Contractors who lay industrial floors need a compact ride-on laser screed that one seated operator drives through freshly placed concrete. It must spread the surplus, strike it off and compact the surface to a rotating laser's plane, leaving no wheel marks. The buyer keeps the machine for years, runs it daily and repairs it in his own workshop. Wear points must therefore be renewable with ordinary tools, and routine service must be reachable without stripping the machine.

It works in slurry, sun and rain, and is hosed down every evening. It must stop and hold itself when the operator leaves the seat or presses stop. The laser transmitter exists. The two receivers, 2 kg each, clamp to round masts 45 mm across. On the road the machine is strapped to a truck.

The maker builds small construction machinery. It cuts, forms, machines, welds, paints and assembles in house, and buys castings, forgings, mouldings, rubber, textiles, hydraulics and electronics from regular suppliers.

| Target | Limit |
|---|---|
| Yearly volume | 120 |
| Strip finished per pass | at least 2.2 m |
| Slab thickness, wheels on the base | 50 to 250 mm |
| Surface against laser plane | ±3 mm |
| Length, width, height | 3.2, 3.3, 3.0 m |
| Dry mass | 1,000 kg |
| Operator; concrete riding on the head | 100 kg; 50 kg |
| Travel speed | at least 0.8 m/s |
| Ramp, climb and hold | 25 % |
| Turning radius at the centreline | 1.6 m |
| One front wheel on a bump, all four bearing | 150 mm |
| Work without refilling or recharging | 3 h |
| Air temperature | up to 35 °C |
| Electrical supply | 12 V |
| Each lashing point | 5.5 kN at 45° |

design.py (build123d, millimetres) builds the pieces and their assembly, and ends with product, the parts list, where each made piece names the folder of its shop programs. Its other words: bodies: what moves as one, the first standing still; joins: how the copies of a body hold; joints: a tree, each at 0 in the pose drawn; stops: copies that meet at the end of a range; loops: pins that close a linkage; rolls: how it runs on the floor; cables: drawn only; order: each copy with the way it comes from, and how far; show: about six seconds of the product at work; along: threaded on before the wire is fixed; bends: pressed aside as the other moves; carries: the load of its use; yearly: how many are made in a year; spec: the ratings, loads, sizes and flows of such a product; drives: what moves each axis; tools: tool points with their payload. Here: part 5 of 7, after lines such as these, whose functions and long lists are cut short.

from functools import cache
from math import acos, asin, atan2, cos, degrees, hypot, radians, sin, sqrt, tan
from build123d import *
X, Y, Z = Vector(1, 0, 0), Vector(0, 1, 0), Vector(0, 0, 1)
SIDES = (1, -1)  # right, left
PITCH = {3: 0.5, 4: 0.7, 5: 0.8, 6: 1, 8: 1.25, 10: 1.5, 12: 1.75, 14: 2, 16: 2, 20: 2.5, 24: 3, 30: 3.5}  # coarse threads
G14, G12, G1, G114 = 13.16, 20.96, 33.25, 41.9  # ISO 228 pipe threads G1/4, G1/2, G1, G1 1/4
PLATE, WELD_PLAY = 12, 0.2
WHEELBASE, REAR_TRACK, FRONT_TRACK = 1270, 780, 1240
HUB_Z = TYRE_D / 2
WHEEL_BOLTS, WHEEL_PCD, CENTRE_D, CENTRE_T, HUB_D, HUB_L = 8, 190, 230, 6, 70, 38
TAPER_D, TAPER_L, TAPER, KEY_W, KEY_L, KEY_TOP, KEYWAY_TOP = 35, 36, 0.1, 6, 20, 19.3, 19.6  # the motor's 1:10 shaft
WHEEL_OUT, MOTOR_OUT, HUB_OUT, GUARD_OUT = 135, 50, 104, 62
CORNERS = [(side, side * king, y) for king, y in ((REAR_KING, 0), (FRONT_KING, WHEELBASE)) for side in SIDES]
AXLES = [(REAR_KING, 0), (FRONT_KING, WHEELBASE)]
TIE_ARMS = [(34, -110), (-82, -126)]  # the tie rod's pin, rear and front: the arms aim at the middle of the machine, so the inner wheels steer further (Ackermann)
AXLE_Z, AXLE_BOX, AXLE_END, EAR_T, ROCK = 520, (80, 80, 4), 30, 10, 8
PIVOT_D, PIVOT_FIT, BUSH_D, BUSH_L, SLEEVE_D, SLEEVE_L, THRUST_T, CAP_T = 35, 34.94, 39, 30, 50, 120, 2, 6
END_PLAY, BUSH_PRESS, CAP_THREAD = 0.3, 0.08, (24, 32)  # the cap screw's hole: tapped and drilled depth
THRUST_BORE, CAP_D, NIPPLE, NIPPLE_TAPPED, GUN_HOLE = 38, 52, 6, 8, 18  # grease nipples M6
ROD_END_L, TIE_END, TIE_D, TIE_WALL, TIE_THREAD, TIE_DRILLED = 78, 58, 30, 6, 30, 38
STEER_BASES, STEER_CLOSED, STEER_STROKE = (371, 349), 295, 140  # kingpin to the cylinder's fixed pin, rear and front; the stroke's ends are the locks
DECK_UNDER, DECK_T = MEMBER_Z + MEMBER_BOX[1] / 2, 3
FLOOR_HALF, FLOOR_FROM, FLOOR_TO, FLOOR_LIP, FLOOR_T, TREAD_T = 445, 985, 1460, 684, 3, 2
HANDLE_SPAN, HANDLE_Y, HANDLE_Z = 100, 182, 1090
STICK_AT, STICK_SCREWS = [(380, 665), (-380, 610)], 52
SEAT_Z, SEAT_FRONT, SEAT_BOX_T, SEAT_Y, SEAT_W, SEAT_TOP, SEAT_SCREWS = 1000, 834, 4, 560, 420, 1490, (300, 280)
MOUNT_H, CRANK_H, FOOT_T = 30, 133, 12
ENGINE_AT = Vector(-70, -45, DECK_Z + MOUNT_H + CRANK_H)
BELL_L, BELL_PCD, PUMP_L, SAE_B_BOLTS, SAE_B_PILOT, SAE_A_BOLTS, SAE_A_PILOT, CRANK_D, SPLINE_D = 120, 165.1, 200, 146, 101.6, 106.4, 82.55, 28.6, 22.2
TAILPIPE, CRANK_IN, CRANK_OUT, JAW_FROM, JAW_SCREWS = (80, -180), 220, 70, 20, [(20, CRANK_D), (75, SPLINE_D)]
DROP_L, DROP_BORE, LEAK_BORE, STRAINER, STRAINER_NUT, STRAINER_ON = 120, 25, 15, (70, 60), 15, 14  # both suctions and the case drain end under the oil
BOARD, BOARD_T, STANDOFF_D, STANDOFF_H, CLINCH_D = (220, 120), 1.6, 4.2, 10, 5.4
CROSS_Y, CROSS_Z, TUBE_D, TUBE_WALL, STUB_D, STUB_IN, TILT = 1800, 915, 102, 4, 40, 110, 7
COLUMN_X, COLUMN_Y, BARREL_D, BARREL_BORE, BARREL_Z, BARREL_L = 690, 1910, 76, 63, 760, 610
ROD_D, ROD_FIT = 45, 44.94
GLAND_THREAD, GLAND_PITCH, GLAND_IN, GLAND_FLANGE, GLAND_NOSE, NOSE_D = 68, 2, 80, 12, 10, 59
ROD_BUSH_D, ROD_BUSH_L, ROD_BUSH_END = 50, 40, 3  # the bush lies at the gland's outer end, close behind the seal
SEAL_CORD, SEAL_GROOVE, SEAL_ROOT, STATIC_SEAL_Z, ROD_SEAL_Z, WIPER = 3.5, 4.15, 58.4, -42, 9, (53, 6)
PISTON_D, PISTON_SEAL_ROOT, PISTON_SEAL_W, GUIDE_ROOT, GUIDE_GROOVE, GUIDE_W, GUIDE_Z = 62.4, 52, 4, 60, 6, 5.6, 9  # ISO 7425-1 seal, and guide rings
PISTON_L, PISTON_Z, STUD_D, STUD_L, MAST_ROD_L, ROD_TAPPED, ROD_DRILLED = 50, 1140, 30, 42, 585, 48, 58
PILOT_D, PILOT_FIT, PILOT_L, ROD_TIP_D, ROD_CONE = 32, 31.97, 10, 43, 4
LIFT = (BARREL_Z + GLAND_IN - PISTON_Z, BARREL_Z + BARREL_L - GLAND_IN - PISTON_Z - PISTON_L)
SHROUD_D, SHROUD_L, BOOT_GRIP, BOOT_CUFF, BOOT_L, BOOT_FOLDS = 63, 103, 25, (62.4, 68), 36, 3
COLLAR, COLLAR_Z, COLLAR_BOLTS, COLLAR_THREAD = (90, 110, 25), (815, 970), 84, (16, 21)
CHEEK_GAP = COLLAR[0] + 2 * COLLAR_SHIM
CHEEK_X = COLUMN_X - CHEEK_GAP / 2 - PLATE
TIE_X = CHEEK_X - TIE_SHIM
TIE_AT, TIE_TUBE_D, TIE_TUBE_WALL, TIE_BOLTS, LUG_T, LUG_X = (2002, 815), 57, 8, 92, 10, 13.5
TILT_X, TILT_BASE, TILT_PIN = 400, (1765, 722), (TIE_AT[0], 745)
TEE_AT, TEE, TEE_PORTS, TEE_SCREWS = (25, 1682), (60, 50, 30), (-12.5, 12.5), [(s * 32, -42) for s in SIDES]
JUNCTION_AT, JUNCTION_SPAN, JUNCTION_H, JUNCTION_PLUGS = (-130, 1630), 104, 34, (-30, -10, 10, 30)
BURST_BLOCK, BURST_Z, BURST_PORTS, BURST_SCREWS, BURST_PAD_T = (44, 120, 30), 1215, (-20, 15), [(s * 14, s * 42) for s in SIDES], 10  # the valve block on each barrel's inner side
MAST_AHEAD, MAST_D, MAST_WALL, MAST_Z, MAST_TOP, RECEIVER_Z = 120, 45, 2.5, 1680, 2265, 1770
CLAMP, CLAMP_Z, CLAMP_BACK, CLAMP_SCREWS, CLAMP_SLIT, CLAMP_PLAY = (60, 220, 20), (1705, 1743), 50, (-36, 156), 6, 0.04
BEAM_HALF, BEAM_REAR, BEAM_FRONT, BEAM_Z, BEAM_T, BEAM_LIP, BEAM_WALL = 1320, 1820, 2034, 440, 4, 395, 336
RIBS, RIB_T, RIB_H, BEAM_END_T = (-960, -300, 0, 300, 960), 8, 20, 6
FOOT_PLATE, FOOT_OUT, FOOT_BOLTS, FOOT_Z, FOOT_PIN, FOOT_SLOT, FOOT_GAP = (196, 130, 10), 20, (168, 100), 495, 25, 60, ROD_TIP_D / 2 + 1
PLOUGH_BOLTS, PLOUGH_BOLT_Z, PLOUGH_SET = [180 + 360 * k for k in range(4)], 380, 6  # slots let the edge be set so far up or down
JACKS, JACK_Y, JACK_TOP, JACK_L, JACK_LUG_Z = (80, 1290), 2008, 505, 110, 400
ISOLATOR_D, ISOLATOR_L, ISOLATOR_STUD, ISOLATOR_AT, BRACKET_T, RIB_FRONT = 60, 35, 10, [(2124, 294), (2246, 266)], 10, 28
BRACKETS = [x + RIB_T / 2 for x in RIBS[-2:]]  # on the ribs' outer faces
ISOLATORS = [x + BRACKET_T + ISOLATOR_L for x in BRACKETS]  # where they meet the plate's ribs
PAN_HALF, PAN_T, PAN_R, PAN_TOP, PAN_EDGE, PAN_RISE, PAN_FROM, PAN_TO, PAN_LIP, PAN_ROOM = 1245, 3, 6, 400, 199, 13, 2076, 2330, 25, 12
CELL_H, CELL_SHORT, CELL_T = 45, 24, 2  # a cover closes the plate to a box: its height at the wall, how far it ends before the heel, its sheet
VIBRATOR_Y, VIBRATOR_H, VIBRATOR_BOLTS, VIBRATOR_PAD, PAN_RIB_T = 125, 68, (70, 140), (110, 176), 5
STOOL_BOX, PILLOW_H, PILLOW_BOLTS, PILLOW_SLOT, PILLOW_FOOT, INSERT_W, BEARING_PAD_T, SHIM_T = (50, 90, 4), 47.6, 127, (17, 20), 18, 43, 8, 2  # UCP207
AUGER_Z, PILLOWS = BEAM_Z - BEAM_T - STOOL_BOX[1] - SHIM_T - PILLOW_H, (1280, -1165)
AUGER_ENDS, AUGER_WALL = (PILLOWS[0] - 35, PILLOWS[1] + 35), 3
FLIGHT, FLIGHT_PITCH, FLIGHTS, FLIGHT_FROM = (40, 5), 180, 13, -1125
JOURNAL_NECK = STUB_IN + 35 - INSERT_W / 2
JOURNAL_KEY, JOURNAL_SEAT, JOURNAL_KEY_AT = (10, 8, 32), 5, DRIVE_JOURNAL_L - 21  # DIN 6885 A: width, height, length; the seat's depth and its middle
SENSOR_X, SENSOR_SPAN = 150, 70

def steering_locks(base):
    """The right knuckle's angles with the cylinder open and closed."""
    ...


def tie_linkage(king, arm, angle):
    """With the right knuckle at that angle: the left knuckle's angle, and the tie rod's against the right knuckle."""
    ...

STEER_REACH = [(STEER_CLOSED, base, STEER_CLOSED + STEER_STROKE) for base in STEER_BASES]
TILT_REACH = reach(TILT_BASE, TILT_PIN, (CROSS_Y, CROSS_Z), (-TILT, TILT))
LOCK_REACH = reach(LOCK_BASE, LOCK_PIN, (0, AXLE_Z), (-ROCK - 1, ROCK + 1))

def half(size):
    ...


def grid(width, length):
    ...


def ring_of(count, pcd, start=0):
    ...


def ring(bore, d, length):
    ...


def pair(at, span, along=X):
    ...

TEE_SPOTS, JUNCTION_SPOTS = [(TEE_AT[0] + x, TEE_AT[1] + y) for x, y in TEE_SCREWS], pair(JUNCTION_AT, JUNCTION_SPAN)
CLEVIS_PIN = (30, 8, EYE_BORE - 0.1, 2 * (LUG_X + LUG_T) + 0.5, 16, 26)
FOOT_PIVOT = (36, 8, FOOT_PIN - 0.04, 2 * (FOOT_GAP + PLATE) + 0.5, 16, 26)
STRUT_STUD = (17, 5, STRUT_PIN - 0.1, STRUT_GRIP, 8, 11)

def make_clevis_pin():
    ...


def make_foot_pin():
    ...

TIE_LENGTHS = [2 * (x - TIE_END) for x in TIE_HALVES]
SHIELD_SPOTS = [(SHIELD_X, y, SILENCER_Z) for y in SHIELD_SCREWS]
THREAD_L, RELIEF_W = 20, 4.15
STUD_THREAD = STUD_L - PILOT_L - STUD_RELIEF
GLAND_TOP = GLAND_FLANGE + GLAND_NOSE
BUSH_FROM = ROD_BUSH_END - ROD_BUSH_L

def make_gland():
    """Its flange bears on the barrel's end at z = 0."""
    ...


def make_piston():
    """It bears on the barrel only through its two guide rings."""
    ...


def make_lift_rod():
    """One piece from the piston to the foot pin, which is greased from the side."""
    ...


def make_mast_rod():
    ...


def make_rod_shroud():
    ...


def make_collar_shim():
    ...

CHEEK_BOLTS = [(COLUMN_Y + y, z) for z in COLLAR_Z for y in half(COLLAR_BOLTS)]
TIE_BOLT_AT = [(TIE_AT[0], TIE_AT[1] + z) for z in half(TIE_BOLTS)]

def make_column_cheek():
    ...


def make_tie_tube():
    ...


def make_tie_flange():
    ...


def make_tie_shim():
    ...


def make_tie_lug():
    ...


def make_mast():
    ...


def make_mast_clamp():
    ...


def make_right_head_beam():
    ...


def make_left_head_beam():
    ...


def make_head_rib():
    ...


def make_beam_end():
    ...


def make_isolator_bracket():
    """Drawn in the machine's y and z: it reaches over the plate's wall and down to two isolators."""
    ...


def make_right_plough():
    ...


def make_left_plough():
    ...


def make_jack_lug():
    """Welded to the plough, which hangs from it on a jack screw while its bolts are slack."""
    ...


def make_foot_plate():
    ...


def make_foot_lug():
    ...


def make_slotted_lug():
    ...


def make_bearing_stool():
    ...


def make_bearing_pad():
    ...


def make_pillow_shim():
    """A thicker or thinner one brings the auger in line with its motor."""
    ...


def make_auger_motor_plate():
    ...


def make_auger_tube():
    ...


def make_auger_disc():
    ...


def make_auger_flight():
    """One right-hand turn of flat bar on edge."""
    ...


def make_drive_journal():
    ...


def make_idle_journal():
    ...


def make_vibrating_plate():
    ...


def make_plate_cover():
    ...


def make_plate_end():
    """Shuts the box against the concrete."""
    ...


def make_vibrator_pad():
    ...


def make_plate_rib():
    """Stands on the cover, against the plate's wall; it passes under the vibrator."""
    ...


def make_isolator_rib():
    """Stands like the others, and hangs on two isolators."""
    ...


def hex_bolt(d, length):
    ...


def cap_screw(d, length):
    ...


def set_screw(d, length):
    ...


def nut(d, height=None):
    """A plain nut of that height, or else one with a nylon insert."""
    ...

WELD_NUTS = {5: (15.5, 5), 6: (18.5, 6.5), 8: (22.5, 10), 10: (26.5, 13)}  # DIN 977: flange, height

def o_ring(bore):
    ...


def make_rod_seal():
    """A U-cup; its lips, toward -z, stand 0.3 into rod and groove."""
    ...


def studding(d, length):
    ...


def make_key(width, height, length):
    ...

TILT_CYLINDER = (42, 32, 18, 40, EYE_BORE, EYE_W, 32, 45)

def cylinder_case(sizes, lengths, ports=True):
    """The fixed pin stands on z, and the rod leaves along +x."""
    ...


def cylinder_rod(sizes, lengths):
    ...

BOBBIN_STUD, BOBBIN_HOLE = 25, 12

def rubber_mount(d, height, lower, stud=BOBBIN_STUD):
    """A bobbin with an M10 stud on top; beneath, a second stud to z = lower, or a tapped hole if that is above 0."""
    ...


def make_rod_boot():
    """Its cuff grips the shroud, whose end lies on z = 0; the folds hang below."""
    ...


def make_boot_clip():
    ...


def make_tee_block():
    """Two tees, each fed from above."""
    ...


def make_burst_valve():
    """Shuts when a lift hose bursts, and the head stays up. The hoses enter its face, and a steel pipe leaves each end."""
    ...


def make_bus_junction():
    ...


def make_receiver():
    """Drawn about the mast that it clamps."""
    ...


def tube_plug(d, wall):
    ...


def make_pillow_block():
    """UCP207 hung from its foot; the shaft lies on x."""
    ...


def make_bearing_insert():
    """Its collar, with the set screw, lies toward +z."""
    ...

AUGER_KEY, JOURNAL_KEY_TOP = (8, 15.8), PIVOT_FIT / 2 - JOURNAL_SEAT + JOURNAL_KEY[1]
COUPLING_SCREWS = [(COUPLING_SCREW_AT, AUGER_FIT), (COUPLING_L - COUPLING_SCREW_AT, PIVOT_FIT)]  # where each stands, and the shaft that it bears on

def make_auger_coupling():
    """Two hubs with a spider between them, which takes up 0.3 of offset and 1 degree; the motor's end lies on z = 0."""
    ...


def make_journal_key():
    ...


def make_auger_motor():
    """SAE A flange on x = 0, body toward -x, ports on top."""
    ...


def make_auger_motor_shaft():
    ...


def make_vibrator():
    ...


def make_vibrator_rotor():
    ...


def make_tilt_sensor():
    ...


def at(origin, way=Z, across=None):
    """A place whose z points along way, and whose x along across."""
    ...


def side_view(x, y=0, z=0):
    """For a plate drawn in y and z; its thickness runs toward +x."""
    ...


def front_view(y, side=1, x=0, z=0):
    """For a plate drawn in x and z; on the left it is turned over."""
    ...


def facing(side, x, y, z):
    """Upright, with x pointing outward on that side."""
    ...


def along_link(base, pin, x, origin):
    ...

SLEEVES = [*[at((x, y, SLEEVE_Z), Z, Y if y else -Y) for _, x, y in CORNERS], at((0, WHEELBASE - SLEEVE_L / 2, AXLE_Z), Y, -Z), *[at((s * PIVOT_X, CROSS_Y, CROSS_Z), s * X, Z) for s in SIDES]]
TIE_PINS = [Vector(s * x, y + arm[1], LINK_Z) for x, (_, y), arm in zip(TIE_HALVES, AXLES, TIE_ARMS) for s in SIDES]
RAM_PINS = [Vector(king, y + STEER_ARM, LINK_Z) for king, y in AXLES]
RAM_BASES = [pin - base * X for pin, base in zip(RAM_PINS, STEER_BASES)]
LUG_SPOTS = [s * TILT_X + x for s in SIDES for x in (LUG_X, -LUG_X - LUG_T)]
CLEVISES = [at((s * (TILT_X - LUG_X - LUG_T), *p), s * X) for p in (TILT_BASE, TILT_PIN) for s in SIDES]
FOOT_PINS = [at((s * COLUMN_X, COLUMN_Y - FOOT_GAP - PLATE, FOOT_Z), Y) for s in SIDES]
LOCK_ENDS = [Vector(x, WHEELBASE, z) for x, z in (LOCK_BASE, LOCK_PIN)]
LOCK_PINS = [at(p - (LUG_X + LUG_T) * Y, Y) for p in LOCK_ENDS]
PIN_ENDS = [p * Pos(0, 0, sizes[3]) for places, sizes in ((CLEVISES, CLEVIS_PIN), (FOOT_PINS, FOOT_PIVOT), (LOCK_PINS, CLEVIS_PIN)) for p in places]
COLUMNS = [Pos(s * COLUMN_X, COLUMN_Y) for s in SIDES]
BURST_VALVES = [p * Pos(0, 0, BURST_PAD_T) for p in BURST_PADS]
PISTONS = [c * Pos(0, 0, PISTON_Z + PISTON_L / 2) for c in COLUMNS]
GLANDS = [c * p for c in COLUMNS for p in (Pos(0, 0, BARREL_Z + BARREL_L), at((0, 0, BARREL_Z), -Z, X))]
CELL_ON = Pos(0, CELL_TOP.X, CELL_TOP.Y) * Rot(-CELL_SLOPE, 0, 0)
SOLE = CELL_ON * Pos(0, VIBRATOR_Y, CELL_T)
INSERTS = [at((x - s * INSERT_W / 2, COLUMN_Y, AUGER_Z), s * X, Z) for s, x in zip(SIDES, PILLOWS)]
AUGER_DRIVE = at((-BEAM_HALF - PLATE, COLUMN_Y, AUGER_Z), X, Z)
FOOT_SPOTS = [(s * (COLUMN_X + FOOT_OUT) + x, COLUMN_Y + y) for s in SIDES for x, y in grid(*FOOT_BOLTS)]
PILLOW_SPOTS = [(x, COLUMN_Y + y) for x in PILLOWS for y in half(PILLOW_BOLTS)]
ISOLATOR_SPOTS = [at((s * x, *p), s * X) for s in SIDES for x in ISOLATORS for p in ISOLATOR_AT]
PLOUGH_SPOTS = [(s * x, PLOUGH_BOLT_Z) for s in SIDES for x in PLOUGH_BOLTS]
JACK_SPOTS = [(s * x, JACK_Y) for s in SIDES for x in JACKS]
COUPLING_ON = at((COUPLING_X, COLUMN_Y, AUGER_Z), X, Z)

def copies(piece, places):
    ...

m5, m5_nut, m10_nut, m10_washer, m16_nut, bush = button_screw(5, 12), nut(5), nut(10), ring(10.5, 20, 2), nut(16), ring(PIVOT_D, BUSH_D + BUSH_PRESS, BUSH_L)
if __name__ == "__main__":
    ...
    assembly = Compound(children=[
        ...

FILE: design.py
        *copies(make_burst_valve(), BURST_VALVES),  # Burst valve
        *copies(cap_screw(6, 40), [p * Pos(*q, BURST_BLOCK[2]) for p in BURST_VALVES for q in BURST_SCREWS]),  # Burst screw
        *copies(make_gland(), GLANDS),  # Gland
        *copies(ring(ROD_D, ROD_BUSH_D + BUSH_PRESS, ROD_BUSH_L), [g * Pos(0, 0, BUSH_FROM) for g in GLANDS]),  # Guide bush
        *copies(o_ring(58), [g * Pos(0, 0, STATIC_SEAL_Z) for g in GLANDS]),  # Bore seal
        *copies(make_rod_seal(), [g * Pos(0, 0, ROD_SEAL_Z) for g in GLANDS]),  # Rod seal
        *copies(ring(ROD_D - 0.4, WIPER[0] + 0.3, WIPER[1]), [g * Pos(0, 0, GLAND_TOP - WIPER[1]) for g in GLANDS]),  # Wiper
        *copies(make_rod_shroud(), [g * Pos(0, 0, GLAND_FLANGE) for g in GLANDS[1::2]]),  # Rod shroud
        *copies(make_rod_boot(), [c * Pos(0, 0, BARREL_Z - GLAND_FLANGE - SHROUD_L) for c in COLUMNS]),  # Rod boot
        *copies(make_boot_clip(), [facing(s, s * COLUMN_X, COLUMN_Y, BARREL_Z - GLAND_FLANGE - SHROUD_L + 8) for s in SIDES]),  # Boot clip
        *copies(make_piston(), PISTONS),  # Piston
        *copies(ring(PISTON_SEAL_ROOT - 0.6, BARREL_BORE + 0.6, PISTON_SEAL_W), [p * Pos(0, 0, -PISTON_SEAL_W / 2) for p in PISTONS]),  # Piston seal
        *copies(ring(GUIDE_ROOT, BARREL_BORE - 0.06, GUIDE_W), [p * Pos(0, 0, s * GUIDE_Z - GUIDE_W / 2) for p in PISTONS for s in SIDES]),  # Guide ring
        *copies(make_lift_rod(), [p * at((0, 0, -PISTON_L / 2), -Z, s * X) for p, s in zip(PISTONS, SIDES)]),  # Lift rod
        *copies(make_mast_rod(), [p * Pos(0, 0, PISTON_L / 2) for p in PISTONS]),  # Mast rod
        *copies(make_column_cheek(), [side_view(s * (x + PLATE / 2) - PLATE / 2) for s in SIDES for x in (CHEEK_X, COLUMN_X + CHEEK_GAP / 2)]),  # Column cheek
        *copies(make_collar_shim(), [at((s * COLUMN_X + t * COLLAR[0] / 2, COLUMN_Y, z), t * X, Y) for s in SIDES for t in SIDES for z in COLLAR_Z]),  # Collar shim
        *copies(hex_bolt(10, 25), [at((s * COLUMN_X + t * (CHEEK_GAP / 2 + PLATE), *p), t * X) for s in SIDES for t in SIDES for p in CHEEK_BOLTS]),  # Cheek bolt
        at((PLATE / 2 - TIE_X, *TIE_AT), X) * make_tie_tube(),  # Tie tube-1
        *copies(make_tie_flange(), [side_view(x, *TIE_AT) for x in (TIE_X - PLATE, -TIE_X)]),  # Tie flange
        *copies(make_tie_shim(), [side_view(x, *TIE_AT) for x in (TIE_X, -CHEEK_X)]),  # Tie shim
        *copies(make_tie_lug(), [side_view(x, *TIE_AT) for x in LUG_SPOTS]),  # Tie lug
        *copies(hex_bolt(12, 30), [at((s * (TIE_X - PLATE), *p), -s * X) for s in SIDES for p in TIE_BOLT_AT]),  # Tie bolt
        *copies(cylinder_case(TILT_CYLINDER, TILT_REACH), [along_link(TILT_BASE, TILT_PIN, s * TILT_X, TILT_BASE) for s in SIDES]),  # Pitch cylinder
        *copies(cylinder_rod(TILT_CYLINDER, TILT_REACH), [along_link(TILT_BASE, TILT_PIN, s * TILT_X, TILT_PIN) for s in SIDES]),  # Pitch rod
        Pos(*TEE_AT, DECK_UNDER + FLOOR_T) * make_tee_block(),  # Tee block-1
        *copies(hex_bolt(8, 20), [Pos(*p, DECK_UNDER + FLOOR_T + 4) for p in TEE_SPOTS]),  # Tee bolt
        Pos(*JUNCTION_AT, DECK_UNDER + FLOOR_T) * make_bus_junction(),  # Bus junction-1
        *copies(hex_bolt(6, 16), [Pos(*p, DECK_UNDER + FLOOR_T + 4) for p in JUNCTION_SPOTS]),  # Junction bolt
        *copies(make_clevis_pin(), CLEVISES + LOCK_PINS),  # Clevis pin
        *copies(make_foot_pin(), FOOT_PINS),  # Foot pin
        *copies(ring(17, 30, 3), PIN_ENDS),  # Pin washer
        *copies(m16_nut, [p * Pos(0, 0, 3) for p in PIN_ENDS]),  # Pin nut
        *copies(make_mast_clamp(), [c * Pos(0, 0, z) for c in COLUMNS for z in CLAMP_Z]),  # Mast clamp
        *copies(cap_screw(8, 60), [c * at((CLAMP[0] / 2, y, z), X) for c in COLUMNS for z in CLAMP_Z for y in CLAMP_SCREWS]),  # Pinch screw
        *copies(make_mast(), [c * Pos(0, MAST_AHEAD, MAST_Z) for c in COLUMNS]),  # Mast
        *copies(tube_plug(MAST_D, MAST_WALL), [c * at((0, MAST_AHEAD, z), way) for c in COLUMNS for z, way in ((MAST_TOP, Z), (MAST_Z, -Z))]),  # Mast plug
        *copies(make_receiver(), [c * Pos(0, MAST_AHEAD, RECEIVER_Z) for c in COLUMNS]),  # Receiver
        Pos() * make_right_head_beam(),  # Right head beam-1
        Pos() * make_left_head_beam(),  # Left head beam-1
        *copies(make_head_rib(), [side_view(x - RIB_T / 2) for x in RIBS]),  # Head rib
        side_view(BEAM_HALF) * make_beam_end(),  # Beam end-1
        *copies(make_isolator_bracket(), [side_view(s * x - BRACKET_T * (s < 0)) for s in SIDES for x in BRACKETS]),  # Isolator bracket
        *copies(make_bearing_stool(), [at((x, COLUMN_Y, BEAM_Z - BEAM_T - STOOL_BOX[1] / 2), Y, X) for x in PILLOWS]),  # Bearing stool
        *copies(make_bearing_pad(), [Pos(x, COLUMN_Y, BEAM_Z) for x in PILLOWS]),  # Bearing pad
        side_view(-BEAM_HALF - PLATE) * make_auger_motor_plate(),  # Auger motor plate-1
        Pos() * make_right_plough(),  # Right plough-1
        Pos() * make_left_plough(),  # Left plough-1
        *copies(make_jack_lug(), [Pos(*p, JACK_LUG_Z) for p in JACK_SPOTS]),  # Jack lug
        *copies(studding(12, JACK_L), [Pos(*p, JACK_TOP) for p in JACK_SPOTS]),  # Jack screw
        *copies(nut(12, 10.8), [Pos(*p, BEAM_Z) for p in JACK_SPOTS]),  # Jack nut
        *copies(m10_washer, [at((x, BEAM_FRONT, z), Y) for x, z in PLOUGH_SPOTS]),  # Plough washer
        *copies(hex_bolt(10, 25), [at((x, BEAM_FRONT + 2, z), Y) for x, z in PLOUGH_SPOTS]),  # Plough bolt
        *copies(make_foot_plate(), [Pos(s * (COLUMN_X + FOOT_OUT), COLUMN_Y, BEAM_Z) for s in SIDES]),  # Foot plate
        *copies(make_slotted_lug(), [front_view(COLUMN_Y + s * (FOOT_GAP + PLATE / 2), 1, COLUMN_X, FOOT_Z) for s in SIDES]),  # Slotted lug
        *copies(make_foot_lug(), [front_view(COLUMN_Y + s * (FOOT_GAP + PLATE / 2), -1, -COLUMN_X, FOOT_Z) for s in SIDES]),  # Foot lug
        *copies(hex_bolt(10, 30), [Pos(*p, BEAM_Z + FOOT_PLATE[2]) for p in FOOT_SPOTS]),  # Foot bolt
        *copies(m10_nut, [at((*p, BEAM_Z - BEAM_T), -Z) for p in FOOT_SPOTS]),  # Foot nut
        at((AUGER_ENDS[1], COLUMN_Y, AUGER_Z), X) * make_auger_tube(),  # Auger tube-1
        *copies(make_auger_disc(), [p * Pos(0, 0, z) for p in INSERTS for z in (STUB_IN - JOURNAL_NECK - PLATE, 4 - JOURNAL_NECK)]),  # Auger disc
        *copies(make_auger_flight(), [at((FLIGHT_FROM + k * FLIGHT_PITCH, COLUMN_Y, AUGER_Z), X, -Z) * Rot(0, 0, 150) for k in range(FLIGHTS)]),  # Auger flight
        INSERTS[0] * make_idle_journal(),  # Idle journal-1
        INSERTS[1] * make_drive_journal(),  # Drive journal-1
        *copies(make_pillow_block(), [Pos(x, COLUMN_Y, AUGER_Z) for x in PILLOWS]),  # Pillow block
        *copies(make_bearing_insert(), INSERTS),  # Bearing insert
        *copies(set_screw(8, 8), [p * at((0, PIVOT_FIT / 2 + 8, INSERT_W + 2), Y) for p in INSERTS]),  # Insert screw
        *copies(make_pillow_shim(), [Pos(x, COLUMN_Y, AUGER_Z + PILLOW_H) for x in PILLOWS]),  # Pillow shim
        *copies(ring(15, 28, 2.5), [at((*p, AUGER_Z + PILLOW_H - PILLOW_FOOT), -Z) for p in PILLOW_SPOTS]),  # Pillow washer
        *copies(hex_bolt(14, 150), [at((*p, AUGER_Z + PILLOW_H - PILLOW_FOOT - 2.5), -Z, X) for p in PILLOW_SPOTS]),  # Pillow bolt
        *copies(nut(14), [Pos(*p, BEAM_Z + BEARING_PAD_T) for p in PILLOW_SPOTS]),  # Pillow nut
        COUPLING_ON * make_auger_coupling(),  # Auger coupling-1
        INSERTS[1] * at((JOURNAL_KEY_TOP - JOURNAL_KEY[1], 0, JOURNAL_KEY_AT), X, Z) * make_journal_key(),  # Journal key-1
        Pos(AUGER_DRIVE.position) * make_auger_motor(),  # Auger motor-1
        AUGER_DRIVE * make_auger_motor_shaft(),  # Auger motor shaft-1
        AUGER_DRIVE * Pos(AUGER_KEY[1] - 0.3, 0, 18) * make_key(AUGER_KEY[0], 7, 28),  # Auger key-1
        *copies(cap_screw(12, 30), [AUGER_DRIVE * at((0, y, -14), -Z) for y in half(SAE_A_BOLTS)]),  # Auger motor screw
        *copies(rubber_mount(ISOLATOR_D, ISOLATOR_L, BOBBIN_HOLE, ISOLATOR_STUD), [p * Rot(180, 0, 0) for p in ISOLATOR_SPOTS]),  # Isolator
        Pos() * make_vibrating_plate(),  # Vibrating plate-1
        *copies(hex_bolt(10, 16), [p * Pos(0, 0, PAN_RIB_T + 2) for p in ISOLATOR_SPOTS]),  # Isolator bolt
        CELL_ON * make_plate_cover(),  # Plate cover-1
        *copies(make_plate_end(), [side_view(PAN_HALF), side_view(-PAN_HALF - CELL_T)]),  # Plate end
        SOLE * make_vibrator_pad(),  # Vibrator pad-1
        *copies(make_plate_rib(), [side_view(s * VIBRATOR_PAD[0] / 2 - PAN_RIB_T * (s < 0)) for s in SIDES]),  # Plate rib
        *copies(make_isolator_rib(), [side_view(s * x - PAN_RIB_T * (s < 0)) for s in SIDES for x in ISOLATORS]),  # Isolator rib
        SOLE * Pos(0, 0, PLATE) * make_vibrator(),  # Vibrator-1
        SOLE * Pos(0, 0, PLATE + VIBRATOR_H) * make_vibrator_rotor(),  # Vibrator rotor-1
        *copies(ring(10.7, 16.6, 2), [SOLE * Pos(*p, PLATE + 12) for p in grid(*VIBRATOR_BOLTS)] + [p * Pos(0, 0, PAN_RIB_T) for p in ISOLATOR_SPOTS]),  # Lock washer
        *copies(cap_screw(10, 25), [SOLE * Pos(*p, PLATE + 14) for p in grid(*VIBRATOR_BOLTS)]),  # Vibrator screw
        Pos(SENSOR_X, COLUMN_Y, BEAM_Z) * make_tilt_sensor(),  # Tilt sensor-1
        *copies(hex_bolt(6, 16), [Pos(SENSOR_X + x, COLUMN_Y, BEAM_Z + 4) for x in half(SENSOR_SPAN)]),  # Sensor bolt
    ])


# ---------------------------------------------------------------- product

BLACK, WHITE, BLUE, ZINC = "#302f2e paint", "#e9e9e6 paint", "#1a5fb0 paint", "zinc steel"
S235, S355, DC01, C45, CRMO, ALUMINIUM = "mild steel S235", "structural steel S355", "steel DC01", "steel C45", "alloy steel 42CrMo4", "aluminium 6061-T6"

def made(material, finish, names, **more):
    return {name: {"folder": name.lower().replace(" ", "_"), "material": material, "finish": finish, **more} for name in names.split(", ")}


def standard(size, names, **more):
    return {name: {"bought": size, **more} for name in names.split(", ")}


def bought(what, finish, grams, material="steel", **more):
    return {"bought": what, "finish": finish, "material": material, "grams": grams, **more}


def thread(d, way, length, *starts, pitch=None, male=False):
    return [{"male": male, "d": d, "pitch": pitch or PITCH[d], "from": list(Vector(p)), "to": list(Vector(p) + way * length)} for p in starts]


def c(name, *numbers):
    """Copies of a piece, by number."""
    return [f"{name}-{k}" for k in numbers or (1,)]


def upto(name, last, first=1):
    return c(name, *range(first, last + 1))


def nth(name, k, each):
    """The k-th set of so many copies."""
    return upto(name, k * each, (k - 1) * each + 1)


def ones(names):
    return [f"{name}-1" for name in names.split(", ")]


def kth(k, names):
    return [f"{name}-{k}" for name in names.split(", ")]


def joined(how, first, others):
    return [[a, b, how] for a in first for b in others]


def put(names, way=None, travel=None):
    return [{"put": names, **({"from": list(way), "travel": travel} if way is not None else {})}]


def lead(names, *moves):
    return [{"put": names, "path": [list(move) for move in moves]}]


def each(names, way, travel):
    return [step for name in names for step in put([name], way, travel)]


def group(name, steps, way=None, travel=None):
    return [{"group": name, "steps": steps}] + put([f"@{name}"], way, travel)


WHEEL_MOTOR, AUGER_MOTOR, VIBRATOR = "orbital wheel motor 310 cm3, 550 N m, 35 mm taper shaft", "orbital motor 160 cm3, 250 N m, SAE A, 25 mm keyed shaft", "vibration motor 12 V 160 W, 2000 N at 3000 rpm"
BRAKED_MOTOR = "orbital wheel motor 310 cm3, 550 N m, 35 mm taper shaft, with spring-applied disc brake 700 N m, released at 17 bar"
STEER_RAM, TILT_RAM, STRUT = "hydraulic cylinder 50/25 x 140 with ball eyes and CAN position sensor 12 V, 160 bar", "hydraulic cylinder 32/18 x 48, 160 bar", "gas spring 8/18, 100 N, damped at the end of its stroke"
V_TWIN = "air-cooled V-twin petrol engine 690 cm3, 16.5 kW at 3600 rpm, electric start, 12 V 26 A charging coil, with silencer"
PISTON_PUMP = "variable axial piston pump 18 cm3, closed circuit, 12 V proportional control, 20 bar charge pump, brake release valve 12 V 18 W, SAE B with through drive"
LOCK_RAM = "self-contained axle lock cylinder 40/20 x 55, holds 20 kN, with throttle and poppet valve, shut without current, coil 12 V 18 W"
GEAR_PUMP, ROD_END = "gear pump 8 cm3, SAE A, inlet G1, outlet G1/2", "rod end 20 mm, male M20 x 1.5"
PILLOW, HINGE, LATCH = "pillow block bearing UCP207, triple-lip seals", "butt hinge 96 x 56", "toggle latch with safety catch"
PINS = {"Clevis pin": CLEVIS_PIN, "Foot pin": FOOT_PIVOT, "Strut stud": STRUT_STUD}
TIE_RODS = dict(zip(("Rear tie rod", "Front tie rod"), TIE_LENGTHS))

PIECES = {
    **made(S235, BLACK, "Rock stop, Deck, Right side plate, Left side plate, Rear skirt, Hoop, Bulkhead, Step rib, Housing tab, Floor, Arm deck, Seat box, Pin flag"),
    **made(S235, BLACK, "Strut pad", threads=thread(8, Z, PLATE, (0, 0))),
    **made(S355, BLACK, "Rail, Long member, Short member, Floor member, Deck bearer, Axle pad, Step, Rock pin, Right post, Left post, Lashing eye, Lock lug"),
    **made(CRMO, BLACK, "Kingpin"),  # the bar is bought quenched and tempered, 650 MPa yield, which the grade's name doesn't say
    **made(S355, BLACK, "Axle hanger, Arm plate, Crossbeam, Pitch stub, Tube disc, Base lug, Rear axle beam, Front axle beam, Axle ear, Cylinder lug, Pivot sleeve, Knuckle plate, Front knuckle plate, Motor plate, Knuckle gusset"),
    **made(S355, BLACK, "Hub, Hub flange, Column collar, Column cheek, Tie tube, Tie flange, Tie lug, Foot plate, Foot lug, Slotted lug"),
    **made(S235, "#45413f paint", "Wheel centre, Rim, Rim lip, Mudguard"),
    **made(S355, "#45413f paint", "Wheel disc, Mudguard wall"),
    **made(S235, "steel", "Dip tube"),
    **made(S235, BLACK, "Oil tank, Oil tank lid, Oil tank end, Oil neck, Tank cover, Fuel tank foot, Fuel tank half, Fuel tank top, Fuel neck, Battery tray, Battery clamp, Port boss, Burst pad, Rod shroud, Mast"),
    **made(S235, BLACK, "Post socket, Canopy bar, Roof side, Roof end, Roof bow, Roof brace, Hood pull"),
    **made(DC01, WHITE, "Hood shell, Hood back, Hood slope, Right housing, Left housing, Console wall, Console back, Console front, Console hatch, Cooler cover, Fuel wall"),
    **made(DC01, "grey paint", "Control box, Control box end, Control box rim, Control lid"),
    **made(S235, WHITE, "Right head beam, Left head beam, Head rib, Beam end, Isolator bracket, Jack lug, Bearing stool, Auger motor plate, Vibrating plate, Plate cover, Plate end, Vibrator pad, Plate rib, Isolator rib"),
    **made(S355, WHITE, "Right plough, Left plough"),
    **made(S235, "#6b5232 paint", "Auger tube, Auger flight"),
    **made(S355, "#6b5232 paint", "Auger disc, Idle journal, Drive journal"),
    **made(S235, ZINC, "End cap, Bearing pad, Pillow shim, Collar shim, Tie shim"),
    **{name: made(C45, ZINC, name, threads=thread(d, Z, length - 3, (0, 0, grip + 3), male=True))[name] for name, (*_, grip, d, length) in PINS.items()},
    **{name: made(S355, BLACK, name, threads=thread(20, Z, TIE_THREAD, (0, 0, 0), (0, 0, length - TIE_THREAD), pitch=1.5))[name] for name, length in TIE_RODS.items()},
    **made(S355, BLACK, "Barrel", threads=thread(GLAND_THREAD, Z, THREAD_L, (0, 0, 0), (0, 0, BARREL_L - THREAD_L), pitch=GLAND_PITCH)),
    **made(S355, BLACK, "Gland", threads=thread(GLAND_THREAD, Z, THREAD_L - RELIEF_W, (0, 0, -THREAD_L), pitch=GLAND_PITCH, male=True)),
    **made(CRMO, "steel", "Piston", threads=thread(STUD_D, Z, STUD_THREAD, (0, 0, PISTON_L / 2 + STUD_L - STUD_THREAD), (0, 0, -PISTON_L / 2 - STUD_L), male=True)),  # quenched and tempered like the kingpins' bar
    **made("hardened shaft steel", "chrome", "Lift rod, Mast rod", threads=thread(STUD_D, Z, ROD_TAPPED - PILOT_L - 1, (0, 0, PILOT_L + 1))),
    **made(ALUMINIUM, "aluminium", "Manifold"),
    **made(ALUMINIUM, "black anodised aluminium", "Mast clamp"),
    **made("aluminium 5052-H32", "aluminium", "Tread plate, Heat shield"),
    **made("rubber NBR", "black rubber", "Cover gasket"),
    **made("foam", "black rubber", "Lid gasket"),  # closed-cell
    **made("fabric", "#d8303f fabric", "Roof cloth, Side valance, Front valance, Rear valance"),
    **made("FR4", "green plastic", "Controller board"),
    # Screws are of class 8.8. Those without a locking nut or washer, the hub nuts, the rods' studs and the jack screws in their lugs are set with medium threadlocker.
    **standard("ISO4017 M6x12", "Shield screw"),
    **standard("ISO4017 M6x16", "Cover bolt, Sensor bolt, Junction bolt, Seat box bolt"),
    **standard("ISO4017 M8x16", "Seat bolt, Mudguard bolt"),
    **standard("ISO4017 M8x20", "Deck bolt, Tee bolt"),
    **standard("ISO4017 M8x50", "Post bolt"),
    **standard("ISO4017 M10x16", "Isolator bolt"),
    **standard("ISO4017 M10x20", "Flag bolt"),
    **standard("ISO4017 M10x25", "Cheek bolt, Plough bolt, Tank bolt"),
    **standard("ISO4017 M10x30", "Foot bolt"),
    **standard("ISO4017 M12x25", "Cap bolt, Wheel bolt"),
    **standard("ISO4017 M12x30", "Tie bolt"),
    **standard("ISO4017 M14x150", "Pillow bolt"),
    **standard("ISO4017 M20x65", "Lug bolt"),
    **standard("ISO4017 M20x80", "Link bolt"),
    **standard("ISO4762 M5x90", "Valve screw"),
    **standard("ISO4762 M6x40", "Burst screw"),
    **standard("ISO4762 M8x60", "Pinch screw"),
    **standard("ISO4762 M8x110", "Manifold screw"),
    **standard("ISO4762 M10x25", "Vibrator screw"),
    **standard("ISO4762 M10x30", "Flange screw"),
    **standard("ISO4762 M12x30", "Motor screw, Pump screw, Auger motor screw"),
    **standard("ISO7380 M3x8", "Board screw"),
    **standard("ISO7380 M4x10", "Lid screw"),
    **standard("ISO7380 M5x12", "Handle screw, Joystick screw, Hinge screw, Latch screw, Hatch screw, Clip screw", finish=ZINC),
    **standard("ISO7380 M6x12", "Tread screw"),
    **standard("ISO4026 M8x8", "Insert screw"),
    **standard("ISO4026 M8x16", "Coupling screw"),
    **standard("ISO7040 M5", "Hinge nut, Latch nut, Clip nut"),
    **standard("ISO7040 M8", "Post nut"),
    **standard("ISO7040 M10", "Mount nut, Foot nut"),
    **standard("ISO7040 M14", "Pillow nut"),
    **standard("ISO4032 M12", "Jack nut", finish="blackened steel"),
    **standard("ROD M12x110", "Jack screw", finish="blackened steel"),
    **standard("ISO7040 M16", "Pin nut"),
    **standard("ISO7040 M20", "Link nut"),
    **standard("CLINCH M4", "Lid nut"),
    **{f"Weld nut M{d}": bought(f"flanged weld nut DIN 977 M{d}", BLACK, grams, S235, threads=thread(d, Z, WELD_NUTS[d][1], (0, 0))) for d, grams in zip(WELD_NUTS, (2.5, 4, 11, 19))},
    "Lock washer": bought("wedge lock washer pair M10", ZINC, 2),
    "Cover bolt seal": bought("bonded seal M6, steel with NBR lip", ZINC, 0.5),
    "Handle screw seal": bought("bonded seal M5, steel with NBR lip", ZINC, 0.4),
    **standard("ISO4032 M20x1.5", "Hub nut"),
    **standard("ISO4035 M20x1.5", "Lock nut"),
    **standard("ISO7089 M8", "Mudguard washer"),
    **standard("ISO7089 M10", "Plough washer, Tank washer"),
    **standard("ISO7089 M14", "Pillow washer"),
    **standard("ISO7089 M16", "Pin washer"),
    **standard("ISO7089 M20", "Hub washer"),
    **standard("TAPPING 4.2x13", "Cloth screw"),
    "Standoff": bought("self-clinching blind standoff M3 x 10", ZINC, 0.7, threads=thread(3, -Z, 8, (0, 0, STANDOFF_H))),
    "Entry plate": bought("membrane cable entry plate IP66 for a 112 x 36 cut-out, 18 leads", "grey plastic", 45, "TPE"),
    **standard("SWITCH rocker", "Rocker switch"),
    "Bore seal": {"bought": "ORING 58x3.5", "material": "rubber NBR"},
    "Rod seal": bought("U-cup rod seal 45 x 53 x 5.5, polyurethane, 400 bar", "#1a5fb0 plastic", 4, "TPU"),
    "Piston seal": bought("piston seal 63 x 52 x 4.2, PTFE ring on an NBR ring, 400 bar", "black rubber", 6, "rubber NBR"),
    "Guide ring": bought("guide tape 5.6 x 1.5, carbon-filled PTFE, cut for a 63 bore", "black plastic", 3.4, "PTFE", flexible=True),
    "Rod boot": bought("rubber bellows for a 63 mm tube", "black rubber", 35, "rubber NBR"),
    "Boot clip": bought("worm-drive hose clip DIN 3017, 60 to 80 mm", "blackened steel", 22),
    "Wiper": bought("rod wiper 45 x 53 x 6", "black rubber", 5, "TPU"),
    "Pivot bush": bought("wrapped plain bearing bush 35 x 39 x 30", "bronze", 55, "phosphor bronze"),
    "Guide bush": bought("wrapped plain bearing bush 45 x 50 x 40", "bronze", 125, "phosphor bronze"),
    "Thrust washer": bought("thrust washer 38 x 52 x 2", "bronze", 17, "phosphor bronze"),
    "Hub key": bought("parallel key DIN 6885 B 6 x 6 x 20", "steel", 6),
    "Auger key": bought("parallel key DIN 6885 B 8 x 7 x 28", "steel", 12),
    "Journal key": bought("parallel key DIN 6885 A 10 x 8 x 32", "steel", 19),
    "Auger coupling": bought("flexible jaw coupling size 38, 325 N m, keyed bores 25 and 35", ZINC, 2100, threads=thread(8, -Y, 15, *[(0, 33, z) for z, _ in COUPLING_SCREWS])),
    "Crank key": bought("parallel key 1/4 x 1/4 inch x 40", "steel", 13),
    "Rod end": bought(ROD_END, ZINC, 330, threads=thread(20, X, 45, (ROD_END_L - 45, 0, 0), pitch=1.5, male=True)),
    "Rod end ball": bought(ROD_END, "steel", 60),
    "Link spacer": bought("spacer ring 20.5 x 32 x 6", ZINC, 22),
    "Grease nipple": bought("grease nipple DIN 71412 A M6", ZINC, 3, threads=thread(NIPPLE, -Z, 4, (0, 0, 0), male=True)),
    "Cylinder ball": bought(STEER_RAM, "steel", 60),
    "Grommet": bought("open grommet for a 50 mm hole", "black rubber", 5, "rubber EPDM"),
    "Deck grommet": bought("open grommet for a 40 mm hole in 3 mm, oil-proof", "black rubber", 5, "rubber NBR"),
    "Seat grommet": bought("open grommet for a 40 mm hole in 4 mm", "black rubber", 5, "rubber EPDM"),
    "Suction grommet": bought("open grommet for a 50 mm hole in 3 mm, oil-proof", "black rubber", 6, "rubber NBR"),
    "Bulkhead grommet": bought("open grommet for a 40 mm hole in 3 mm", "black rubber", 4, "rubber EPDM"),
    "Tyre": bought("solid rubber tyre 690 x 80 for a lipped 560 rim, block tread", "black rubber", 9000, "rubber NR"),
    "Wheel motor": bought(WHEEL_MOTOR, BLUE, 10000, "cast iron"),
    "Braked motor": bought(BRAKED_MOTOR, BLUE, 14700, "cast iron"),
    **{f"{name} shaft": bought(what, "steel", 1300, threads=thread(20, Z, 27, (0, 0, HUB_OUT - MOTOR_OUT + TAPER_L), pitch=1.5, male=True)) for name, what in (("Wheel motor", WHEEL_MOTOR), ("Braked motor", BRAKED_MOTOR))},
    "Auger motor": bought(AUGER_MOTOR, BLUE, 6200, "cast iron"),
    "Auger motor shaft": bought(AUGER_MOTOR, "steel", 500),
    "Vibrator": bought(VIBRATOR, "#e8531c paint", 4500, "aluminium"),
    "Vibrator rotor": bought(VIBRATOR, "steel", 2500),
    "Steering cylinder": bought(STEER_RAM, BLACK, 2300),
    "Steering rod": bought(STEER_RAM, "chrome", 1300),
    "Pitch cylinder": bought(TILT_RAM, BLACK, 1350),
    "Pitch rod": bought(TILT_RAM, "chrome", 600),
    "Lock cylinder": bought(LOCK_RAM, BLACK, 1500),
    "Lock rod": bought(LOCK_RAM, "chrome", 500),
    "Gas spring": bought(STRUT, BLACK, 260),
    "Gas spring rod": bought(STRUT, "chrome", 150),
    "Pillow block": bought(PILLOW, "dark grey paint", 1100, "cast iron"),
    "Bearing insert": bought(PILLOW, "steel", 480, threads=thread(8, Y, 8.5, (0, PIVOT_D / 2, INSERT_W + 2))),
    "Fixed hinge leaf": bought(HINGE, BLACK, 75),
    "Hood hinge leaf": bought(HINGE, WHITE, 55),
    "Latch base": bought(LATCH, ZINC, 90),
    "Latch grip": bought(LATCH, "#c0281e plastic", 25, "PVC"),
    "Latch loop": bought(LATCH, ZINC, 35),
    "Latch keeper": bought("keeper for a toggle latch", ZINC, 30),
    "Cover handle": bought("bow handle, 100 mm centres", "stainless steel", 110, threads=thread(5, Z, 12, *pair((0, 0), HANDLE_SPAN))),
    "Hood handle": bought("bow handle, 100 mm centres, black", "black plastic", 25, "PA6-GF30", threads=thread(5, Z, 12, *pair((0, 0), HANDLE_SPAN))),
    "Engine": bought(V_TWIN, "dark grey paint", 46500, "aluminium", threads=thread(10, -X, 22, *[(0, *p) for p in ring_of(4, BELL_PCD, 45)]) + thread(6, -X, 14, *SHIELD_SPOTS)),
    "Crankshaft": bought(V_TWIN, "steel", 1450),
    "Pump shaft": bought(PISTON_PUMP, "steel", 660),
    "Service pump shaft": bought(GEAR_PUMP, "steel", 250),
    "Engine mount": bought("rubber bobbin mount 50 x 30, two studs M10 x 25", "black rubber", 150, "rubber NR", threads=thread(10, Z, BOBBIN_STUD, (0, 0, -BOBBIN_STUD), (0, 0, MOUNT_H), male=True)),
    "Isolator": bought("rubber bobbin mount 60 x 35, 55 Shore, 70 N/mm in shear, stud and tapped hole M10", "black rubber", 220, "rubber NR", threads=thread(10, Z, BOBBIN_HOLE, (0, 0)) + thread(10, Z, ISOLATOR_STUD, (0, 0, ISOLATOR_L), male=True)),
    "Jaw coupling": bought("flexible jaw coupling, 28.6 keyed bore to SAE B spline", "steel", 1400, threads=thread(8, -Z, 20, *[(x, 0, 32.5) for x, _ in JAW_SCREWS])),
    "Bell housing": bought("bell housing with foot, engine flange to SAE B", "aluminium", 3500, "aluminium", threads=thread(12, -X, 20, *[(BELL_L, y, 0) for y in half(SAE_B_BOLTS)])),
    "Travel pump": bought(PISTON_PUMP, BLACK, 14700, "cast iron", threads=thread(10, -X, 20, *[(PUMP_L, y, 0) for y in half(SAE_A_BOLTS)])),
    "Service pump": bought(GEAR_PUMP, "aluminium", 3400, "aluminium"),
    "Tank socket": bought("weld socket G1 1/4", BLACK, 115, S235, threads=thread(G114, Z, 20, (0, 0, 0), pitch=2.309)),
    "Case drain pipe": bought("double-tapped tank bush G1 1/4 x G1/2 with plain-ended drop pipe 1/2 x 120", "steel", 480, threads=thread(G114, -Z, 18, (0, 0, 0), pitch=2.309, male=True)),
    "Suction pipe": bought("double-tapped tank bush G1 1/4 x G1 with barrel nipple G1 x 120", "steel", 550, threads=thread(G114, -Z, 18, (0, 0, 0), pitch=2.309, male=True) + thread(G1, Z, 18, (0, 0, -DROP_L), pitch=2.309, male=True)),
    "Tank strainer": bought("submerged suction strainer G1, 70 across, pleated mesh 125 micron, 35 L/min", ZINC, 200, threads=thread(G1, -Z, STRAINER_NUT, (0, 0, 0), pitch=2.309)),
    "Sight glass": bought("oil sight glass G1/2", "aluminium", 15, "aluminium", threads=thread(G12, -Z, 9, (0, 0, 0), pitch=1.814, male=True)),
    "Filler cap": bought("push-in filler cap with breather, 46 mm", "black rubber", 60, "rubber NBR"),
    "Fuel cap": bought("expanding fuel cap with float gauge, two-way vent that opens at 30 mbar, and roll-over valve, 46 mm", "black rubber", 140, "rubber NBR"),
    "Neck grommet": bought("sealing grommet for a 50 mm tube in a 56 mm hole, petrol-proof", "black rubber", 7, "rubber NBR"),
    "Battery": bought("lead-acid battery 12 V 45 Ah", "black plastic", 12000, "PP"),
    "Fuse box": bought("fuse and relay box 12 V: blade fuses, earth bar, stop relay, vibrator relay, fan relay", "black plastic", 450, "PA6"),
    "Fused terminal": bought("battery terminal clamp with 60 A fuse and insulating cap", "#c0281e plastic", 140, "brass"),
    "Oil cooler": bought("oil cooler 4 kW at 40 K with outlet duct and fan 12 V 60 W", BLACK, 4500, "aluminium"),
    "Return filter": bought("tank-top return filter 60 L/min, 10 micron, G1 1/4", "aluminium", 1500, "aluminium", threads=thread(G114, -Z, 18, (0, 0, 0), pitch=2.309, male=True)),
    "Oil sensor": bought("oil temperature sensor NTC 2 kohm, G1/2, 250 bar", "brass", 70, "brass", threads=thread(G12, -Z, 12, (0, 0, 0), pitch=1.814, male=True)),
    "Fuel cock": bought("petrol cock G1/4 with strainer and 6 mm hose nipple", "brass", 80, "brass", threads=thread(G14, -Z, 10, (0, 0, 0), pitch=1.337, male=True)),
    "Drain plug": bought("sealing plug G1/4", ZINC, 17, threads=thread(G14, -Z, 10, (0, 0, 0), pitch=1.337, male=True)),
    "Tee block": bought("junction block with two tees G1/4, 250 bar", ZINC, 700),
    "Burst valve": bought("double hose-burst valve in a block, G1/4, shuts at 15 L/min, 250 bar", BLACK, 450, "aluminium"),
    "Bus junction": bought("CAN junction box IP67, four M12 sockets, with 120 ohm terminator", "black plastic", 110, "PA6"),
    "Relief valve": bought("load-sensing bypass and relief valve 40 L/min, 15 bar over the load, 160 bar at most, unloaded without current, coil 12 V 18 W", ZINC, 1500),
    "Flow divider": bought("four-way flow divider 40 L/min with bypass valve, open without current, coil 12 V 18 W, and a G1/4 tee", ZINC, 5400),
    **{name: bought(f"proportional valve ISO 4401-03, {flow} L/min at 10 bar, with load-holding checks, coils 12 V 18 W", "dark grey paint", 2000, "cast iron") for name, flow in (("Valve", 8), ("Auger valve", 25), ("Pitch valve", 1))},
    "Valve module": bought("sandwich plate ISO 4401-03 with pressure compensator, load-sense check and two adjustable port reliefs", "aluminium", 600, "aluminium"),  # set to 105 bar for the lifts, 95 for pitch, 100 for steering, 130 for the auger
    "Hose adapter": bought("long hose adapter G1/4 with sealing ring, 55 mm", ZINC, 70, threads=thread(G14, -Z, 11, (0, 0, 0), pitch=1.337, male=True)),
    "Seat": bought("vinyl operator's seat on slide rails, with presence switch", "black plastic", 9000, "PVC", threads=thread(8, Z, 18, *grid(*SEAT_SCREWS))),
    "Joystick": bought("two-axis CAN joystick 12 V", "#1d2a3d plastic", 450, "PA6", threads=thread(5, -Z, 12, *grid(STICK_SCREWS, STICK_SCREWS))),
    "Voltmeter": bought("voltmeter and hour meter 12 V, 52 mm", "black plastic", 90, "ABS"),
    "Stop button": bought("latching emergency stop button 22 mm, normally closed", "#c0281e plastic", 60, "PA6"),
    "Key switch": bought("engine key switch 12 V 30 A, 19 mm", ZINC, 80, "PA6"),
    "Mast plug": bought("ribbed tube plug 45 mm", "black rubber", 20, "TPE"),
    "Post plug": bought("ribbed tube plug 30 mm", "black rubber", 9, "TPE"),
    "Receiver": bought("laser receiver, 360 degrees, CAN, 10 to 30 V, with mast clamps", "#47202a plastic", 2000, "PC"),
    "Tilt sensor": bought("two-axis CAN tilt sensor 12 V", "aluminium", 200, "aluminium"),
}

PLACES = ["rear right", "rear left", "front right", "front left"]
BODIES = {"chassis": ones("Rail")}
JOINS, JOINTS, LOOPS, DRIVES = [], [], [], []


def hinge(name, on, moves, where, axis, limits=None, **more):
    JOINTS.append({"name": name, "type": "hinge", "on": on, "moves": moves, "at": list(where), "axis": list(axis), **({"range": list(limits)} if limits else {}), **more})


def slide(name, on, moves, where, axis, limits, **more):
    JOINTS.append({"name": name, "type": "slide", "on": on, "moves": moves, "at": list(where), "axis": list(axis), "range": list(limits), **more})


def ram(name, on, moves, base, pin, axis, lengths, case, rod, swing):
    """A cylinder between two bodies: its case swings on the one, and its rod is pinned to the other."""
    BODIES.update({f"{name} case": case, f"{name} rod": rod})
    hinge(f"{name} swing", on, f"{name} case", base, axis, swing)
    slide(f"{name} stroke", f"{name} case", f"{name} rod", pin, (Vector(pin) - Vector(base)).normalized(), (lengths[0] - lengths[1], lengths[2] - lengths[1]))
    LOOPS.append({"between": [f"{name} rod", moves], "at": list(pin), "axis": list(axis)})


def drive(joint, by, rated, peak, speed, brake=False):
    # A cylinder's brake is its valve's load-holding checks
    DRIVES.append({"joint": joint, "by": by, "rated": rated, "peak": peak, "speed": speed, "brake": brake})


def corner_set(k):
    """The knuckle plate, motor and motor shaft of a corner."""
    return kth(k, "Knuckle plate, Wheel motor, Wheel motor shaft") if k < 3 else kth(k - 2, "Front knuckle plate, Braked motor, Braked motor shaft")


def sleeve_set(k):
    return kth(k, "Pivot sleeve, Grease nipple") + nth("Pivot bush", k, 2) + nth("Thrust washer", k, 2)


BODIES["crankshaft"] = ones("Crankshaft, Crank key, Jaw coupling, Pump shaft, Service pump shaft") + upto("Coupling screw", 2)
hinge("engine", "chassis", "crankshaft", ENGINE_AT, X)

# Axles
BODIES["front axle"] = ones("Front axle beam") + upto("Axle ear", 8, 5) + c("Cylinder lug", 2) + sleeve_set(3) + sleeve_set(4) + sleeve_set(5) + ["Lug bolt-2", "Link nut-8", "Cylinder ball-4", "Clevis pin-6"] + kth(8, "Pin washer, Pin nut") + c("Lock lug", 3, 4)
# The axle is locked, and the machine stands on all four wheels, unless the driver is seated and the wheels turn; then it rocks, slowly, through the lock's throttle
hinge("axle rocking", "chassis", "front axle", (0, WHEELBASE, AXLE_Z), Y, (-ROCK, ROCK), holds_by=ones("Lock cylinder, Lock rod"))
ram("axle lock", "chassis", "front axle", *LOCK_ENDS, Y, LOCK_REACH, ones("Lock cylinder"), ones("Lock rod"), (-18, 18))
JOINS += joined("weld", c("Rail", 2), c("Lock lug", 1, 2)) + joined("weld", ones("Front axle beam"), c("Lock lug", 3, 4))
LOCKS = [steering_locks(base) for base in STEER_BASES]
FOLLOWS = [[sorted(angles) for angles in zip(*[tie_linkage(king, arm, lock) for lock in locks])] for (king, _), arm, locks in zip(AXLES, TIE_ARMS, LOCKS)]  # the ranges of left knuckle and tie rod
for k, (place, (side, x, y)) in enumerate(zip(PLACES, CORNERS), 1):
    end, carrier, (plate, motor, shaft) = place.split()[0], "chassis" if k < 3 else "front axle", corner_set(k)
    BODIES[f"{place} knuckle"] = [plate, motor] + kth(k, "Motor plate, Kingpin, Mudguard, Mudguard wall, End cap, Cap bolt, Link bolt, Link spacer, Link nut, Rod end ball") + nth("Knuckle gusset", k, 2) + nth("Motor screw", k, 4) + nth("Mudguard washer", k, 2) + nth("Mudguard bolt", k, 2) + (kth(5 + k // 2, "Link bolt, Link spacer, Link nut") + c("Cylinder ball", 1 + k // 2) if side > 0 else [])
    BODIES[f"{place} wheel"] = [shaft] + kth(k, "Hub key, Hub, Hub flange, Hub washer, Hub nut, Wheel disc, Wheel centre, Rim, Tyre") + nth("Rim lip", k, 2) + nth("Wheel bolt", k, WHEEL_BOLTS)
    hinge(f"{end} steering" if side > 0 else f"{place} kingpin", carrier, f"{place} knuckle", (x, y, AXLE_Z), Z, LOCKS[k > 2] if side > 0 else FOLLOWS[k > 2][0])
    hinge(f"{place} wheel", f"{place} knuckle", f"{place} wheel", (x + side * WHEEL_OUT, y, HUB_Z), -X)
    drive(f"{place} wheel", [motor, shaft], 550, 700, 150, k > 2)
    JOINS += joined("weld", [plate], kth(k, "Motor plate, Kingpin") + nth("Knuckle gusset", k, 2)) + joined("weld", c("Motor plate", k), nth("Knuckle gusset", k, 2))
    JOINS += joined("weld", nth("Axle ear", k, 2), [f"{end.title()} axle beam-1", f"Pivot sleeve-{k}"])
    JOINS += [[*kth(k, names), "weld"] for names in ("Mudguard, Mudguard wall", "Hub, Hub flange", "Wheel disc, Wheel centre", "Wheel disc, Rim")]
    JOINS += joined("weld", c("Rim", k), nth("Rim lip", k, 2)) + [[*kth(k, "Rim, Tyre"), "glue"]]  # the tyre is stretched over a lip and bonded to the bare seat
for k, (end, carrier) in enumerate(zip(("rear", "front"), ("chassis", "front axle")), 1):
    BODIES[f"{end} tie rod"] = ones(f"{end.title()} tie rod") + nth("Rod end", k, 2) + nth("Lock nut", k, 2)
    hinge(f"{end} tie rod", f"{end} right knuckle", f"{end} tie rod", TIE_PINS[2 * k - 2], Z, FOLLOWS[k - 1][1])
    LOOPS.append({"between": [f"{end} tie rod", f"{end} left knuckle"], "at": list(TIE_PINS[2 * k - 1]), "axis": list(Z)})
    ram(f"{end} steering cylinder", carrier, f"{end} right knuckle", RAM_BASES[k - 1], RAM_PINS[k - 1], Z, STEER_REACH[k - 1], c("Steering cylinder", k), c("Steering rod", k), (-5, 0))
    drive(f"{end} steering", kth(k, "Steering cylinder, Steering rod"), 1900, 3000, 15)
    JOINS += [[f"Cylinder lug-{k}", f"{end.title()} axle beam-1", "weld"]]
for k in range(1, len(SLEEVES) + 1):
    JOINS += joined("press", c("Pivot sleeve", k), nth("Pivot bush", k, 2))

# Columns and head
BODIES["columns"] = ones("Tie tube") + upto("Tie flange", 2) + upto("Tie shim", 2) + upto("Collar shim", 8) + upto("Tie lug", 4) + upto("Tie bolt", 4) + sleeve_set(6) + sleeve_set(7) + upto("Cheek bolt", 16) + [name for k in (3, 4) for name in kth(k, "Clevis pin, Pin washer, Pin nut")]
BODIES["columns"] += [name for k in (1, 2) for name in kth(k, "Barrel, Rod shroud, Rod boot, Boot clip, Burst pad, Burst valve")] + [name for k in range(1, 5) for name in kth(k, "Column cheek, Column collar, Port boss, Burst screw, Gland, Guide bush, Bore seal, Rod seal, Wiper")]
hinge("head pitch", "chassis", "columns", (0, CROSS_Y, CROSS_Z), X, (-TILT, TILT))
drive("head pitch", ones("Pitch cylinder, Pitch rod"), 1700, 2600, 2, True)  # the ratings are those of both cylinders on their one valve
for k, (name, s) in enumerate(zip(("right", "left"), SIDES), 1):
    ram(f"{name} pitch cylinder", "chassis", "columns", (s * TILT_X, *TILT_BASE), (s * TILT_X, *TILT_PIN), X, TILT_REACH, c("Pitch cylinder", k), c("Pitch rod", k), (-6, 6))
    BODIES[f"{name} mast"] = kth(k, "Piston, Piston seal, Lift rod, Mast rod, Foot pin, Mast, Receiver") + nth("Mast plug", k, 2) + nth("Guide ring", k, 2) + c("Grease nipple", 7 + k) + nth("Mast clamp", k, 2) + nth("Pinch screw", k, 4) + kth(4 + k, "Pin washer, Pin nut")
    slide(f"{name} lift", "columns", f"{name} mast", (s * COLUMN_X, COLUMN_Y, PISTON_Z), Z, LIFT)
    drive(f"{name} lift", kth(k, "Barrel, Piston"), 10000, 16000, 50, True)
    JOINS += joined("weld", c("Barrel", k), nth("Column collar", k, 2) + nth("Port boss", k, 2) + c("Burst pad", k)) + joined("weld", c("Pivot sleeve", 5 + k), nth("Column cheek", k, 2)) + [[f"Gland-{2 * k}", f"Rod shroud-{k}", "weld"], [*kth(k, "Rod shroud, Rod boot"), "press"], [*kth(k, "Rod boot, Boot clip"), "clamp"]]
    JOINS += joined("clamp", nth("Mast clamp", k, 2), kth(k, "Mast rod, Mast")) + [[*kth(k, "Mast, Receiver"), "clamp"]] + joined("press", c("Mast", k), nth("Mast plug", k, 2))
JOINS += [[f"Gland-{k}", name, "press"] for k in range(1, 5) for name in kth(k, "Guide bush, Wiper, Bore seal, Rod seal")] + [[*kth(k, "Piston, Piston seal"), "press"] for k in (1, 2)]
JOINS += joined("weld", ones("Tie tube"), upto("Tie flange", 2) + upto("Tie lug", 4))
# The vibrating plate, of 50 kg, shakes 0.9 mm on its isolators, whose 17 Hz pass an eighth of the force to the beam; it counts as fast to the head
PLOUGH_NUTS = [nth("Weld nut M10", k, len(PLOUGH_BOLTS)) for k in (3, 4)]
BODIES["head"] = (
    ones("Right head beam, Left head beam, Beam end, Auger motor plate, Right plough, Left plough, Auger motor, Vibrating plate, Plate cover, Vibrator pad, Vibrator, Tilt sensor")
    + [name for k in (1, 2) for name in kth(k, "Bearing stool, Bearing pad, Pillow shim, Foot plate, Slotted lug, Foot lug, Pillow block, Auger motor screw, Sensor bolt, Plate end")] + c("Weld nut M6", 7, 8)
    + [name for k in range(1, 5) for name in kth(k, "Pillow bolt, Pillow washer, Pillow nut, Vibrator screw, Isolator bracket, Jack lug, Jack screw, Jack nut")]
    + [name for k in range(1, 9) for name in kth(k, "Foot bolt, Foot nut, Isolator, Isolator bolt, Plough bolt, Plough washer")]
    + upto("Head rib", len(RIBS)) + upto("Plate rib", 2) + upto("Isolator rib", 4) + upto("Lock washer", 12) + PLOUGH_NUTS[0] + PLOUGH_NUTS[1]
)
# Cross slope follows the lifts, through all of their travel
SLOPE_MOST = degrees(atan2(LIFT[1] - LIFT[0], 2 * COLUMN_X))
hinge("cross slope", "left mast", "head", (-COLUMN_X, COLUMN_Y, FOOT_Z), Y, (-SLOPE_MOST, SLOPE_MOST))
LOOPS.append({"between": ["head", "right mast"], "type": "slot", "along": list(X), "at": [COLUMN_X, COLUMN_Y, FOOT_Z], "axis": list(Y)})
